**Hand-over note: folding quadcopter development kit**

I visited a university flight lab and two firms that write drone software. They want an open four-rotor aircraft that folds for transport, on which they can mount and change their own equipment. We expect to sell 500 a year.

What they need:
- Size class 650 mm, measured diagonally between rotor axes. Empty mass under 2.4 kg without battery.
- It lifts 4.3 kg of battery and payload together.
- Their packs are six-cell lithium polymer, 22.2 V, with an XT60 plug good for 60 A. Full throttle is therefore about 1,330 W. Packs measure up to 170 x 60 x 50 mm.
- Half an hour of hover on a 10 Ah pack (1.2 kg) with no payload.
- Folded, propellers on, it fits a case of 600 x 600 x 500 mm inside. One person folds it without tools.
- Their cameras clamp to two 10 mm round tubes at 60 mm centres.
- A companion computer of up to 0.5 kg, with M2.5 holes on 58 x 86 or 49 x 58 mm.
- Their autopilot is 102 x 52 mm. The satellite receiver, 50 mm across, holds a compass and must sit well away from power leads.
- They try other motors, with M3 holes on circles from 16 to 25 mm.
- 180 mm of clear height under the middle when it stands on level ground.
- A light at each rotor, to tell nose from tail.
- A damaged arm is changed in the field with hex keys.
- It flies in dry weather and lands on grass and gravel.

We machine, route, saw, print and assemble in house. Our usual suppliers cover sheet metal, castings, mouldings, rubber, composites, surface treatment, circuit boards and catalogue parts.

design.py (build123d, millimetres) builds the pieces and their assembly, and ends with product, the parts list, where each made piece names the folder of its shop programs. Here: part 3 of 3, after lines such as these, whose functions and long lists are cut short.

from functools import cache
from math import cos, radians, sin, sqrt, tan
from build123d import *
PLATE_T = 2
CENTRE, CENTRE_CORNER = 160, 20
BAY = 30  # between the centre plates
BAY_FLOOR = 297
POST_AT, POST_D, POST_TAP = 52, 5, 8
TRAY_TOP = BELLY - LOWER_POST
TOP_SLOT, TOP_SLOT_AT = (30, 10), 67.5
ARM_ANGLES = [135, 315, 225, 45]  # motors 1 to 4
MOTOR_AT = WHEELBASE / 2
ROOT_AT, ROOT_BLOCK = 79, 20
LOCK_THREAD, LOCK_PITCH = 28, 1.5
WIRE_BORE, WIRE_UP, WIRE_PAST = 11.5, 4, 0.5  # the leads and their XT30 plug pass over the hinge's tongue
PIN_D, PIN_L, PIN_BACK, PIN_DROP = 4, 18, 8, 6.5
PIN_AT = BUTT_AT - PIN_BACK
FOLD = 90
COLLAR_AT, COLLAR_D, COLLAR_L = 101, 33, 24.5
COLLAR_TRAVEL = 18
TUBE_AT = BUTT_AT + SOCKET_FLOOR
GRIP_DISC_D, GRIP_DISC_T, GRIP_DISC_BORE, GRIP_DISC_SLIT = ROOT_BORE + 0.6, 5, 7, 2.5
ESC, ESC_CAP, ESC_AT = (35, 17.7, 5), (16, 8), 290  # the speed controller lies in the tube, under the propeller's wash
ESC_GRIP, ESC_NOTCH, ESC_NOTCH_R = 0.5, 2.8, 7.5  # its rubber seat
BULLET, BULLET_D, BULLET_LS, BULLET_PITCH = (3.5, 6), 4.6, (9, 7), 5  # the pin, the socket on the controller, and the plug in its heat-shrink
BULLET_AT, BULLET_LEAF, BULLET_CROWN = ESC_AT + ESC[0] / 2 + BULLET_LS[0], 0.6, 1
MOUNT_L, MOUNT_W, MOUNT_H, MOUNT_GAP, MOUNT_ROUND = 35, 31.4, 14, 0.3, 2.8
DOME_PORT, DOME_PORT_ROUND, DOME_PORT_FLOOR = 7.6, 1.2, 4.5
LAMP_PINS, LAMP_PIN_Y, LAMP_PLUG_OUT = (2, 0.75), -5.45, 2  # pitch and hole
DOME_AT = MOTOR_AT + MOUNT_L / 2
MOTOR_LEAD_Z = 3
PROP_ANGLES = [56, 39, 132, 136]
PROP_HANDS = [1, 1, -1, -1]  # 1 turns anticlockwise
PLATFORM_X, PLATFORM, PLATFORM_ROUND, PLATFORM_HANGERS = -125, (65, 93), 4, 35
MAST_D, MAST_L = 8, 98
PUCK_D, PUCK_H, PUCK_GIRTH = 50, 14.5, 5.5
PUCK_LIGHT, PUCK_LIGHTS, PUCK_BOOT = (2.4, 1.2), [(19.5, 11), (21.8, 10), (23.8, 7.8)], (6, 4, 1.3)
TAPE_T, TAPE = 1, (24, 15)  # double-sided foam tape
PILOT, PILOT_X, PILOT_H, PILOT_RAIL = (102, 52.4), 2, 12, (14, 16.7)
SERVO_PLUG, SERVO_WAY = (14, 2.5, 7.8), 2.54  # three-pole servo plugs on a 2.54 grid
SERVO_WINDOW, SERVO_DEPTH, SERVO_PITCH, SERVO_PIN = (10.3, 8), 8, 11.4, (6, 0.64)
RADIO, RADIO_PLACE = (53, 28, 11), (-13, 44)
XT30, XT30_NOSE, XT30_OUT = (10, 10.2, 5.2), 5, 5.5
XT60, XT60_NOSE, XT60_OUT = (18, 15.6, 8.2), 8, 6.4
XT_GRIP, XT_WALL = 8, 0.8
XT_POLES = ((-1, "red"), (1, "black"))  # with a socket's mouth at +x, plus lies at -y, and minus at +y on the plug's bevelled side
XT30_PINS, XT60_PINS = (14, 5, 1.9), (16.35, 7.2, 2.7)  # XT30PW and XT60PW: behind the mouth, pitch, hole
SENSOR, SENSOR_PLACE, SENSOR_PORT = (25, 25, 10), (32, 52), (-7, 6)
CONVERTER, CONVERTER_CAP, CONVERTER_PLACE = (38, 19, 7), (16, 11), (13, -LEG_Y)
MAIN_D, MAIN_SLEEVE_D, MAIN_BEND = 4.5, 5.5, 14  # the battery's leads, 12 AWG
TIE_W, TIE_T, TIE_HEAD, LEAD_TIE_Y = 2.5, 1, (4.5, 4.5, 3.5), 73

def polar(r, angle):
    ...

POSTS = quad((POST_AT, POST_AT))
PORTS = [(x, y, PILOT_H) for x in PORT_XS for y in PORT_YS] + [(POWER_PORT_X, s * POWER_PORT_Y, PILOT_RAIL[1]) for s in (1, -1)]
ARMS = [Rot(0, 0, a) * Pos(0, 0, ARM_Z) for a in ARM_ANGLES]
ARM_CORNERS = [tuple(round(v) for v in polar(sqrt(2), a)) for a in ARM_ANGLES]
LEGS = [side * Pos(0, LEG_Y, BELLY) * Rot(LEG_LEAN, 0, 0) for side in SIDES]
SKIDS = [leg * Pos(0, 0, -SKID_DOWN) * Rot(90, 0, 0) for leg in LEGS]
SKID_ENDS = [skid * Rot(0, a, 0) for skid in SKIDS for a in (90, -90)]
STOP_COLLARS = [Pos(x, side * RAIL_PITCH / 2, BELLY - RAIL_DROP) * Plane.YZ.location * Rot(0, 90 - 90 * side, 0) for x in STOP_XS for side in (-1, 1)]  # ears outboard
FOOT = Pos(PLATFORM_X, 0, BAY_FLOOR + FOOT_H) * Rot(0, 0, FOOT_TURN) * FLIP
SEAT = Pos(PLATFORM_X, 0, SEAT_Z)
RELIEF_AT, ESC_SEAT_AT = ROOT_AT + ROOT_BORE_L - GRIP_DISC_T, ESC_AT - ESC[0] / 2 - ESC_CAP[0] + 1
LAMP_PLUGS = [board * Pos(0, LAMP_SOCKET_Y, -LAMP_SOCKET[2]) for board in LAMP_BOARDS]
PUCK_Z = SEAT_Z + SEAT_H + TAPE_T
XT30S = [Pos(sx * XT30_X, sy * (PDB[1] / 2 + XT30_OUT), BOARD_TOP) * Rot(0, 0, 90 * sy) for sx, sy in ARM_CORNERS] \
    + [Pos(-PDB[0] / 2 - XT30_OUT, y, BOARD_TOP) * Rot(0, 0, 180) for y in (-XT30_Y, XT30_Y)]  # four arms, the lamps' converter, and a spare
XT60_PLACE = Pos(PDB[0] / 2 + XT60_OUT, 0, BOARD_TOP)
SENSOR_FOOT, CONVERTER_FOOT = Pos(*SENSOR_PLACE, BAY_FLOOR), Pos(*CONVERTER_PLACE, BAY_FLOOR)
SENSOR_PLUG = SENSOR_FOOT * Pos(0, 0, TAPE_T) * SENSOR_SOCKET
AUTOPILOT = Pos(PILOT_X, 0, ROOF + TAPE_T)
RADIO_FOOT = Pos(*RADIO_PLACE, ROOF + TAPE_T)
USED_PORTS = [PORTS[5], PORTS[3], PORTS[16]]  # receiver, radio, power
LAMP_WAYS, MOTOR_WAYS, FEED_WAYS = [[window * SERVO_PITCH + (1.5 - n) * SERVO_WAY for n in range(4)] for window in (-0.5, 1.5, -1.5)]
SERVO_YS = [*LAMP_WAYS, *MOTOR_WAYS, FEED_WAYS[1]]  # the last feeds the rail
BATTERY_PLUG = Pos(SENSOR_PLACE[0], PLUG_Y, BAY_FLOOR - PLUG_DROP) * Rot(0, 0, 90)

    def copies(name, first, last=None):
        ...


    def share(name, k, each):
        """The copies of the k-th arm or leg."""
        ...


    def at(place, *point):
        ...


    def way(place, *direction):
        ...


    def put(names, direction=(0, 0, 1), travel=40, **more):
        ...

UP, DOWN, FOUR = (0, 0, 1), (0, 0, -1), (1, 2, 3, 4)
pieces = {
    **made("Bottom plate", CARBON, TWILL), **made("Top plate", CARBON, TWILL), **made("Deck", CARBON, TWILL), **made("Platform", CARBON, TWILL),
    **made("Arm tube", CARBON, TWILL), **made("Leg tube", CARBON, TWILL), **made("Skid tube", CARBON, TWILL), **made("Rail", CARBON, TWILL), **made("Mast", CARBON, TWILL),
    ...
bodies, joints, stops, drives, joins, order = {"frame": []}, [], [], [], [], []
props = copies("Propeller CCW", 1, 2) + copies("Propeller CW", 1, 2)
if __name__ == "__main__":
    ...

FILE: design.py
    for k, arm, prop in zip(FOUR, ARMS, props):
        out, inward, across, back = way(arm, 1, 0, 0), way(arm, -1, 0, 0), way(arm, 0, 1, 0), way(arm, 0, -1, 0)
        fixed = [f"Motor base-{k}", f"Motor stator-{k}", f"Motor winding-{k}", *share("Motor bearing", k, 2)]
        turning = [f"Motor rotor-{k}", f"Motor bell-{k}", f"Motor shaft-{k}"]
        (socket_key, mount_key), brakes = share("Key pin", k, 2), share("Friction washer", k, 2)
        bullet_sockets, bullet_plugs = share("Bullet socket", k, 3), share("Bullet plug", k, 3)
        bodies[f"arm {k}"] = [f"{name}-{k}" for name in ("Arm socket", "Clamp ring", "Arm tube", "Speed controller", "Controller seat", "Mount sleeve", "Mount top", "Mount cap",
                                                         "Lamp dome", "Lamp board", "Lamp socket", "Lamp plug")] \
            + [socket_key, mount_key] + bullet_sockets + bullet_plugs + fixed + share("Ring screw", k, 2) + share("Mount screw", k, 4) + share("Motor screw", k, 4)
        bodies[f"collar {k}"] = [f"Lock collar-{k}", f"Collar ring-{k}"]
        bodies[f"rotor {k}"] = [*turning, prop, f"Prop washer-{k}", *share("Prop screw", k, 2)]
        unlocked = -360 * COLLAR_TRAVEL / LOCK_PITCH
        joints += [
            {"name": f"fold {k}", "type": "hinge", "on": "frame", "moves": f"arm {k}", "at": at(arm, PIN_AT, 0, -PIN_DROP), "axis": across, "range": [0, FOLD],
             "after": {f"lock {k}": -unlocked}, "holds_by": [f"Arm socket-{k}", f"Hinge root-{k}"]},  # drawn together by the collar
            # The collar rides on the arm but its thread is on the root: it unscrews in five turns, and slides the rest of the way
            {"name": f"lock {k}", "type": "screw", "on": f"arm {k}", "moves": f"collar {k}", "at": at(arm, COLLAR_AT, 0, 0), "axis": out, "pitch": LOCK_PITCH,
             "range": [0, -unlocked], "comes_out": True, "holds_by": [f"Collar ring-{k}", f"Arm socket-{k}"]},
            {"name": f"rotor {k}", "type": "hinge", "on": f"arm {k}", "moves": f"rotor {k}", "at": at(arm, MOTOR_AT, 0, MOUNT_H), "axis": [0, 0, 1]}]
        stops += [{"joint": f"fold {k}", "at": angle, "between": [f"Arm socket-{k}", f"Hinge root-{k}"]} for angle in (0, FOLD)]
        # 0.029 N m/A at 25 A rated and 30 A peak in the windings, which only a rotor that is gathering speed asks for;
        # at full throttle this propeller takes 0.49 N m at 5,400 rpm and lifts 20 N
        drives += [{"joint": f"rotor {k}", "by": [f"Motor stator-{k}", f"Motor rotor-{k}"], "rated": 0.7, "peak": 0.87, "speed": 32400, "brake": False}]
        joins += [[f"Hinge pin-{k}", f"Hinge root-{k}", "press"], [f"Clamp ring-{k}", f"Arm socket-{k}", "clamp"], [f"Arm socket-{k}", f"Arm tube-{k}", "clamp"],
                  [f"Mount sleeve-{k}", f"Arm tube-{k}", "clamp"], [f"Mount top-{k}", f"Mount sleeve-{k}", "clamp"], [f"Mount cap-{k}", f"Mount sleeve-{k}", "clamp"],
                  [socket_key, f"Arm socket-{k}", "press"], [mount_key, f"Mount top-{k}", "press"], [f"Lead relief-{k}", f"Hinge root-{k}", "press"],
                  [f"Controller seat-{k}", f"Arm tube-{k}", "press"], [f"Controller seat-{k}", f"Speed controller-{k}", "press"],
                  [f"Lamp socket-{k}", f"Lamp board-{k}", "solder"], [f"Lamp plug-{k}", f"Lamp socket-{k}", "press"]]
        joins += [[name, f"Hinge root-{k}", "glue"] for name in brakes] + [[name, f"Speed controller-{k}", "solder"] for name in bullet_sockets]
        joins += [[*pair, "press"] for pair in zip(bullet_plugs, bullet_sockets)]
        joins += [[f"Lamp dome-{k}", f"Mount top-{k}", "glue"], [f"Lamp board-{k}", f"Lamp dome-{k}", "glue"]]  # neutral silicone, which peels off
        order += [
            {"group": f"head {k}", "steps": [{"put": [f"Mount top-{k}"]}, put(mount_key, UP, 10), put(fixed + turning), put(share("Motor screw", k, 4), DOWN)]},
            {"group": f"lamp {k}", "steps": [{"put": [f"Lamp board-{k}"]}, put(f"Lamp socket-{k}", inward, 10), put(f"Lamp dome-{k}", out, 15), put(f"Lamp plug-{k}", inward, 10)]},
            {"group": f"lock {k}", "steps": [{"put": [f"Lock collar-{k}"]}, put(f"Collar ring-{k}", inward, 25)]},
            {"group": f"controller {k}", "steps": [{"put": [f"Speed controller-{k}", *bullet_sockets]}, put(f"Controller seat-{k}", inward, 15)]},
            {"group": f"arm {k}", "steps": [
                {"put": [f"Hinge root-{k}"]}, put(brakes, out, 20), put(f"Arm socket-{k}", out, 20), put(f"Hinge pin-{k}", back), put(socket_key, DOWN, 10),
                put(f"@lock {k}", out, 70), put(f"Clamp ring-{k}", out), put(f"Arm tube-{k}", out), put(share("Ring screw", k, 2), across),
                put(f"@controller {k}", out, 110), put(f"Lead relief-{k}", inward, 30), put(f"Mount sleeve-{k}", out, 50),
                put(f"@head {k}"), put(f"Mount cap-{k}", DOWN), put(share("Mount screw", k, 4), DOWN), put(bullet_plugs, out), put(f"@lamp {k}", out, 20)]}]

    # ---- Body and landing gear
    for k in range(1, 9):
        order += [{"group": f"hanger {k}", "steps": [{"put": [f"Rail hanger-{k}"]}, put(f"Grommet-{k}", (1, 0, 0), 15)]}]
        joins += [[f"Grommet-{k}", f"Rail hanger-{k}", "snap"], [f"Grommet-{k}", f"Rail-{2 - k % 2}", "press"]]
    for k in (1, 2):
        order += [{"group": f"socket {k}", "steps": [{"put": [f"Leg socket-{k}"]}, put(share("Insert", k, 4), UP, 10)]}]
        joins += [[name, f"Leg socket-{k}", "press"] for name in share("Insert", k, 4)]  # knurled, and melted in
        joins += [[f"Leg socket-{k}", f"Leg tube-{k}", "clamp"], [f"Leg brace-{k}", f"Leg tube-{k}", "clamp"]]
        joins += [[half, f"Leg tube-{k}", "clamp"] for half in share("Tee half", k, 2)]
        joins += [[name, f"Skid tube-{k}", "press"] for name in share("Skid sleeve", k, 2) + share("Skid cap", k, 2)]
        joins += [[f"Battery pad-{k}", "Deck-2", "glue"], [f"Battery strap-{k}", "Deck-2", "tie"]]  # the strap closes by hook and loop
    taped = [("Bottom plate-1", "Lamp converter-1"), ("Bottom plate-1", "Power module-1"), ("Top plate-1", "Autopilot base-1"), ("Top plate-1", "Autopilot base-1"),
             ("Top plate-1", "Radio-1"), ("Mast seat-1", "Receiver-1")]
    outlets = [*copies("XT30 socket", 1, len(XT30S)), "XT60 socket-1"]
    joins += [[f"Tape-{k}", name, "glue"] for k, pair in enumerate(taped, 1) for name in pair]
    joins += [[name, "Power board-1", "solder"] for name in outlets]
    joins += [["Module tie-1", "Bottom plate-1", "tie"], ["Module tie-1", "Power module-1", "tie"], ["Lead tie-1", "Bottom plate-1", "tie"]]
    joins += [["Mast foot-1", "Mast-1", "clamp"], ["Mast seat-1", "Mast-1", "clamp"]]
    joins += [[f"Stop collar-{k}", f"Rail-{2 - k % 2}", "clamp"] for k in range(1, len(STOP_COLLARS) + 1)]
    # Plugs hold by their spring contacts, and the signal plugs by a latch
    joins += [[f"XT30 plug-{k}", f"XT30 socket-{k}", "press"] for k in range(1, len(XT30S))] + [["XT60 plug-1", "XT60 socket-1", "press"], ["Signal plug-4", "Power module-1", "press"]]
    joins += [[name, "Autopilot base-1", "press"] for name in copies("Servo plug", 1, len(SERVO_YS))]
    joins += [[f"Signal plug-{k}", f"Signal socket-{PORTS.index(port) + 1}", "press"] for k, port in enumerate(USED_PORTS, 1)]
    order += [
        {"group": "power board", "steps": [{"put": ["Power board-1"]}, put(outlets)]},
        {"group": "lid", "steps": [{"put": ["Top plate-1"]}, put(copies("Upper standoff", 1, 4)), put(copies("Standoff screw", 5, 8), DOWN)]},
        # Each leg enters one bore at a time: first its brace, and then the loose socket is put on it.
        {"group": "undercarriage", "steps": [{"put": ["Deck-2"]}, put(copies("Leg brace", 1, 2), DOWN), put(copies("Brace screw", 1, 4)), put(copies("Battery pad", 1, 2)),
                                             {"put": copies("Battery strap", 1, 2), "in_place": "threaded"},
                                             *[put(f"Leg tube-{k}", way(leg, 0, 0, -1), 130) for k, leg in enumerate(LEGS, 1)],
                                             *[put(f"@socket {k}", way(leg, 0, 0, 1), 30) for k, leg in enumerate(LEGS, 1)]]},
        {"group": "platform", "steps": [{"put": ["Platform-1"]}, put("Mast foot-1"), put(copies("Foot screw", 1, 4), DOWN), put(copies("Foot nut", 1, 4)),
                                        *[put(f"@hanger {k}", DOWN) for k in range(5, 9)], put(copies("Platform screw", 1, 8)), put("Mast-1"), put("Mast seat-1"),
                                        put("Mast screw-1", way(FOOT, 0, -1, 0)), put("Mast screw-2", way(SEAT, 0, -1, 0)), put("Tape-6"), put("Receiver-1")]},
        {"put": ["Bottom plate-1"]},
        *[put(f"@hanger {k}", DOWN) for k in FOUR], put(copies("Hanger screw", 1, 8)),
        put(copies("Board screw", 1, 4), DOWN), put(copies("Board spacer", 1, 4)), put("@power board"), put(copies("Board nut", 1, 4)),
        put("@undercarriage", DOWN), put(copies("Leg screw", 1, 8)),
        # The legs are clamped before the standoffs stand in the driver's way.
        *[put(f"Pinch {part}-{k}", way(leg, side, 0, 0)) for k, leg in enumerate(LEGS, 1) for part, side in (("nut", 1), ("screw", -1))],
        *[put(f"Lower standoff-{k}", (x / POST_AT, 0, 0)) for k, (x, y) in enumerate(POSTS, 1)], put(copies("Standoff screw", 1, 4)), put(copies("Deck screw", 5, 8), DOWN),
        put(copies("Tape", 1, 2)), put(["Lamp converter-1", "Power module-1"]), put("Battery plug-1", DOWN), {"put": ["Module tie-1", "Lead tie-1"], "in_place": "tied"},
        *[put(f"@arm {k}", UP, 60) for k in FOUR], put(copies("Root screw", 1, 16), DOWN),
        *[put(f"XT30 plug-{k}", way(place, 1, 0, 0), 6) for k, place in enumerate(XT30S[:-1], 1)], put("XT60 plug-1", (1, 0, 0), 12), put("Signal plug-4", (1, 0, 0), 6),
        put("@lid"), put(copies("Root screw", 17, 32))]
    for k, leg, skid in zip((1, 2), LEGS, SKIDS):
        inward, outward = way(skid, 0, 0, 1), way(skid, 0, 0, -1)
        inner, outer = share("Tee half", k, 2)
        order += [put(f"Brace pinch screw-{k}", way(leg, -1, 0, 0), 20),
                  put(inner, inward), put(f"Skid tube-{k}", outward), put(outer, outward),
                  put([*share("Tee screw", k, 2), f"Skid screw-{k}"], outward), put([*share("Tee nut", k, 2), f"Skid nut-{k}"], inward)]
    for k, end in zip(FOUR, SKID_ENDS):
        order += [put(f"Skid sleeve-{k}", way(end, 0, 0, 1), 150), put(f"Skid cap-{k}", way(end, 0, 0, 1), 15)]
    order += [
        put(copies("Rail", 1, 2), (1, 0, 0), 260),
        put(copies("Stop collar", 3, 4), (-1, 0, 0), 110), put(copies("Stop collar", 5, 6), (1, 0, 0), 120), put(copies("Stop screw", 3, 6), DOWN),
        put("@platform", (-1, 0, 0), 80), put(copies("Stop collar", 1, 2), (-1, 0, 0), 20), put(copies("Stop screw", 1, 2), DOWN),
        put(copies("Tape", 3, 5)), put(["Autopilot base-1", "Autopilot module-1", *copies("Signal socket", 1, len(PORTS) + 1)], UP, 60), put(["Radio-1", "Aerial-1"], UP, 60),
        put(copies("Signal plug", 1, 3)), *[put(name, (1, 0, 0), 15) for name in copies("Servo plug", 1, len(SERVO_YS))], put("Deck-1"), put(copies("Deck screw", 1, 4)),
        put(props), put(copies("Prop washer", 1, 4)), put(copies("Prop screw", 1, 8))]

    # ---- Electrics
    # 22.2 V (25.2 V full), 60 A at most: battery plug XT60 > power module > XT60 > power board, in 12 AWG, tied down ahead of the module.
    # The battery is not part of the kit. Its lead has no fuse or switch, since either could stop the rotors in flight. Instead each speed controller
    # is set to draw no more than 15 A, which is full thrust, and the autopilot throttles back at 60 A on the module's shunt and lands on low voltage.
    # 22.2 V, 15 A each: power board > XT30 > speed controller (45 A) in the arm's tube, in 16 AWG through the hinge.
    # Phases, 25 A rated and 30 A peak: speed controller > three bullet plugs > motor, in 18 AWG. The peak flows at half duty or less, so the supply still gives 15 A.
    # 5.2 V, 3 A: power module > autopilot, with the current and voltage readings; the autopilot feeds receiver (0.2 A) and radio (0.1 A).
    # Each speed controller has a signal pair from MAIN 1 to 4; the motors have no encoder or brake. The safety switch on the receiver blocks these signals.
    cables = []

    def cable(d, colour, *runs):
        cables.append({"d": d, "finish": f"{colour} plastic", "through": [[body, at(place, *p), way(place, *Vector(t).normalized())] for body, place, points in runs for p, t in points]})

    X, Y, BACK, LEFT = (1, 0, 0), (0, 1, 0), (-1, 0, 0), (0, -1, 0)
    PHASE_D, SUPPLY_D, SIGNAL_D, LOOM_D, MAST_CABLE_D, BRAID_D = 2.3, 3, 1.6, 2.4, 4, GRIP_DISC_BORE
    FLOOR = Pos(0, 0, BAY_FLOOR)
    SLACK_R, SLACK_QUARTERS, BRAID_END, SLACK_END = 5.3, 8, TUBE_AT + 12, TUBE_AT + 95
    ESC_IN, ESC_OUT, LEAD_UP = ESC_AT - ESC[0] / 2, ESC_AT + ESC[0] / 2, DOME_PORT_FLOOR + PHASE_D / 2 + 0.4

    def down_the_arm(k, y, z, notch):
        """A lead's way from the root to its notch in the controller's seat. Its two loose turns in the tube give more than the 17 mm that the fold takes up."""
        step = (SLACK_END - BRAID_END) / (SLACK_QUARTERS + 1)
        turns = []
        for n in range(1, SLACK_QUARTERS):
            across, up = polar(SLACK_R, 90 + 90 * n)
            turns.append(((BRAID_END + (n + 0.5) * step, y + across, z + up), (step, -up * radians(90), across * radians(90))))
        in_root, in_socket = [[((x, y, WIRE_UP + z), X) for x in xs] for xs in ((RELIEF_AT, RELIEF_AT + GRIP_DISC_T), (TUBE_AT, BRAID_END))]
        in_seat = [((x, *polar(ESC_NOTCH_R, notch)), X) for x in (ESC_SEAT_AT, ESC_SEAT_AT + GRIP_DISC_T)]
        return ("frame", ARMS[k - 1], in_root), (f"arm {k}", ARMS[k - 1], in_socket + turns + [((SLACK_END + step, y, z + 4), X)] + in_seat)

    def from_the_rail(y, slot_y):
        """From a servo plug, in a loop that lets it be pulled, and down the lid's rear slot."""
        back, z = PILOT_X + PILOT[0] / 2 - SERVO_DEPTH + SERVO_PLUG[0], BAY + PLATE_T + TAPE_T + PILOT_RAIL[1] / 2
        return [((back, y, z), X), ((TOP_SLOT_AT + 1.5, slot_y, BAY + 1), DOWN)]

    for k, arm, outlet, (sx, sy) in zip(FOUR, ARMS, XT30S, ARM_CORNERS):
        body = f"arm {k}"
        for v, colour in XT_POLES:
            side = -v * sx * sy
            bow = [((sx * (22 + 2 * side), sy * (53 - 2 * side), 16), (sx, sy * 0.3, 0.5)), ((sx * (43 + side / 2), sy * (49 - 2 * side), 19.5), (sx, 0, 0))]
            cable(SUPPLY_D, colour, ("frame", outlet, [((XT_GRIP, v * XT30_PINS[1] / 2, XT30[2] / 2), X)]), ("frame", FLOOR, bow),
                  ("frame", arm, [((ROOT_AT + 3, v * SUPPLY_D / 2, WIRE_UP), X)]), *down_the_arm(k, v * SUPPLY_D / 2, 0, 90 - 90 * v), (body, arm, [((ESC_IN, v * 6.5, 0), X)]))
        # The signal and lamp leads run under the lid, clear of the power leads.
        for colour, y, slot_y, v in (("white", MOTOR_WAYS[k - 1], 14 - 2 * k, 1), ("orange", LAMP_WAYS[k - 1], 1 - 2 * k, -1)):
            level = BAY - 6 + v + sy * v
            run = [((58, slot_y + sy * 4, level), (-1, sy * 0.6, 0))]
            run += [((10, sy * (20 + v), level), BACK), ((-34, sy * (28 + v), level), (-1, sy * 0.5, 0))] if sx < 0 else [((48 - v, sy * 26, level), (0, sy, 0))]
            run += [((sx * (51 - 2 * v), sy * 44, 21 + 3 * v), (sx * 0.6, sy, -0.25))]
            end = [((ESC_IN + 8, 0, ESC[2] / 2), (1, 0, -0.6))] if v > 0 else [((ESC_OUT, 0, -6), X)]
            plug = [] if v > 0 else [(body, LAMP_PLUGS[k - 1], [((0, 0, -LAMP_PLUG_OUT), UP)])]
            cable(SIGNAL_D, colour, ("frame", FLOOR, from_the_rail(y, slot_y) + run), ("frame", arm, [((ROOT_AT + 3, 0, WIRE_UP + 2 * v), X)]),
                  *down_the_arm(k, 0, 2 * v, 90 * v), (body, arm, end), *plug)
        cable(BRAID_D, "black", ("frame", arm, [((x, 0, WIRE_UP), X) for x in (RELIEF_AT, RELIEF_AT + GRIP_DISC_T)]), (body, arm, [((x, 0, WIRE_UP), X) for x in (TUBE_AT, BRAID_END)]))
        for n in (-1, 0, 1):
            y, v = n * BULLET_PITCH, n * (PHASE_D + 0.1)
            cable(PHASE_D, "black", (body, arm, [((BULLET_AT + BULLET_LS[1], y, 0), X), ((DOME_AT - 4, v, LEAD_UP), X), ((DOME_AT + 9, v, LEAD_UP), X),
                                                 ((DOME_AT + 16, v, 12), UP), ((DOME_AT + 9, v, MOUNT_H + MOTOR_LEAD_Z + 1), (-1, 0, -0.15)), ((MOTOR_AT + 15, v, MOUNT_H + MOTOR_LEAD_Z), BACK)]))
    (main_x, main_y), lying = SENSOR_PLACE, MAIN_SLEEVE_D / 2
    loop_r = MAIN_BEND + XT60_PINS[1] / 2
    for v, colour in XT_POLES:
        x, pole, r = main_x - v * lying, v * XT60_PINS[1] / 2, loop_r + v * XT60_PINS[1] / 2
        # The module's output lead makes a loop over the board, so that its XT60 can be pulled.
        loop = [((main_x + loop_r + r * cos(radians(a)), r * sin(radians(a)) - loop_r, z), (sin(radians(a)), -cos(radians(a)), rise))
                for a, z, rise in ((0, 11, 0.1), (-90, 15, 0.15), (-180, 18.5, 0))]
        cable(MAIN_D, colour, ("frame", XT60_PLACE, [((XT_GRIP, pole, XT60[2] / 2), X)]),
              ("frame", FLOOR, loop + [((x, 8, 18.5), Y), ((x, main_y - SENSOR[1] / 2, 4), (0, 1, -0.2))]))
        tied = [((x, main_y + SENSOR[1] / 2, lying + 0.5), Y), ((x, LEAD_TIE_Y, lying), Y), ((x, CENTRE / 2, lying + 0.2), Y)]
        cable(MAIN_D, colour, ("frame", FLOOR, tied), ("frame", BATTERY_PLUG, [((0, pole, XT60_NOSE + XT_GRIP), DOWN)]))
        cable(MAIN_SLEEVE_D, "black", ("frame", FLOOR, tied))
        cable(SIGNAL_D, colour, ("frame", XT30S[4], [((XT_GRIP, v * XT30_PINS[1] / 2, XT30[2] / 2), X)]),
              ("frame", FLOOR, [((v - 57, -22, 8), LEFT), ((v - 40, v - 52, 7), (1, -1, 0))]),
              ("frame", CONVERTER_FOOT, [((1 - CONVERTER[0] / 2 - CONVERTER_CAP[0], 2 * v, TAPE_T + CONVERTER_CAP[1] / 2), X)]))
    cable(SIGNAL_D, "red", ("frame", FLOOR, from_the_rail(SERVO_YS[-1], -11) + [((75, -24, 15), (0, -1, -0.8)), ((58, -42, 6), (-1, -0.6, -0.1))]),
          ("frame", CONVERTER_FOOT, [((CONVERTER[0] / 2, 5, TAPE_T + CONVERTER[2] / 2), BACK)]))
    receiver_port, radio_port, power_port = [(x, y, z + 2.5) for x, y, z in USED_PORTS]
    cable(LOOM_D, "red", ("frame", AUTOPILOT, [(power_port, UP), ((50, 5, 31), X)]),
          ("frame", FLOOR, [((TOP_SLOT_AT + 3, 2, BAY + 12), DOWN), ((TOP_SLOT_AT + 3, 2, BAY - 1), DOWN), ((TOP_SLOT_AT + 3, 22, 12), (-0.2, 1, -0.3))]),
          ("frame", SENSOR_PLUG, [((0, 0, 2.5), DOWN)]))
    cable(LOOM_D, "red", ("frame", AUTOPILOT, [(radio_port, UP), ((-36, 23, 23), (1, 0.4, 0)), ((14, 29, 15), (1, 0, -0.3))]),
          ("frame", RADIO_FOOT, [((RADIO[0] / 2 + 14, -6, 8), Y), ((RADIO[0] / 2, 3, RADIO[2] / 2), BACK)]))
    coil_r, coil_rise = (MAST_D + MAST_CABLE_D) / 2 + 1.5, 10
    coil = [((*polar(coil_r, a), BAY - 2 + coil_rise * n), (*polar(coil_r * radians(90), a + 90), coil_rise)) for n, a in enumerate(range(45, 540, 90))]
    cable(MAST_CABLE_D, "black", ("frame", AUTOPILOT, [(receiver_port, (-0.8, 0, 1)), ((-57, -6, 17), (-1, 0, -0.5)), ((-85, -3, 2.5), (-1, 0.1, -0.4))]),
          ("frame", Pos(PLATFORM_X, 0, BAY_FLOOR), coil + [((2, -12, BAY + 57), (1, -0.3, 0.25)), ((38, -10, BAY + 69), (0.3, 0.4, 1))]),
          ("frame", Pos(PLATFORM_X, 0, PUCK_Z), [((PUCK_D / 2 + PUCK_BOOT[1], 0, PUCK_GIRTH), (-1, 0.2, 0.4))]))

    def every(joint, value):
        return {f"{joint} {k}": value for k in FOUR}

    # The propellers stop a little off square to their arms, so that their tips pass each other when the arms hang.
    PARKED = 16
    spun = {f"rotor {k}": 1800 * hand + (arm + 90 + PARKED - prop) % 180 for k, hand, arm, prop in zip(FOUR, PROP_HANDS, ARM_ANGLES, PROP_ANGLES)}
    product = {
        "name": "X650 folding quadcopter development kit",
        "yearly": 500,
        "pieces": pieces, "bodies": bodies, "joins": joins, "joints": joints, "stops": stops, "drives": drives, "cables": cables, "order": order,
        "balances": True,
        "tools": [{"on": "Deck-2", "at": [0, 0, TRAY_TOP], "payload_kg": 4.3}],
        "carries": [{"on": ["Deck-2"], "newtons": 42}],  # battery and payload together
        "spec": {"grams": 2200, "volts": 22.2, "watts": 1330, "run_hours": 0.5,  # watts at full throttle; the half hour is an unloaded hover on 10 Ah
                 "loads": [{"on": "Mount top-1", "newtons": 20, "way": [0, 0, 1]}]},  # each rotor's full thrust; the four arms are alike
        "show": [{"move": spun, "seconds": 2.5, "steady": True},
                 {"move": every("lock", 360 * COLLAR_TRAVEL / LOCK_PITCH), "seconds": 0.8}, {"move": every("fold", FOLD), "seconds": 1.2},
                 {"move": every("fold", 0), "seconds": 1.2}, {"move": every("lock", 0), "seconds": 0.8}],
    }
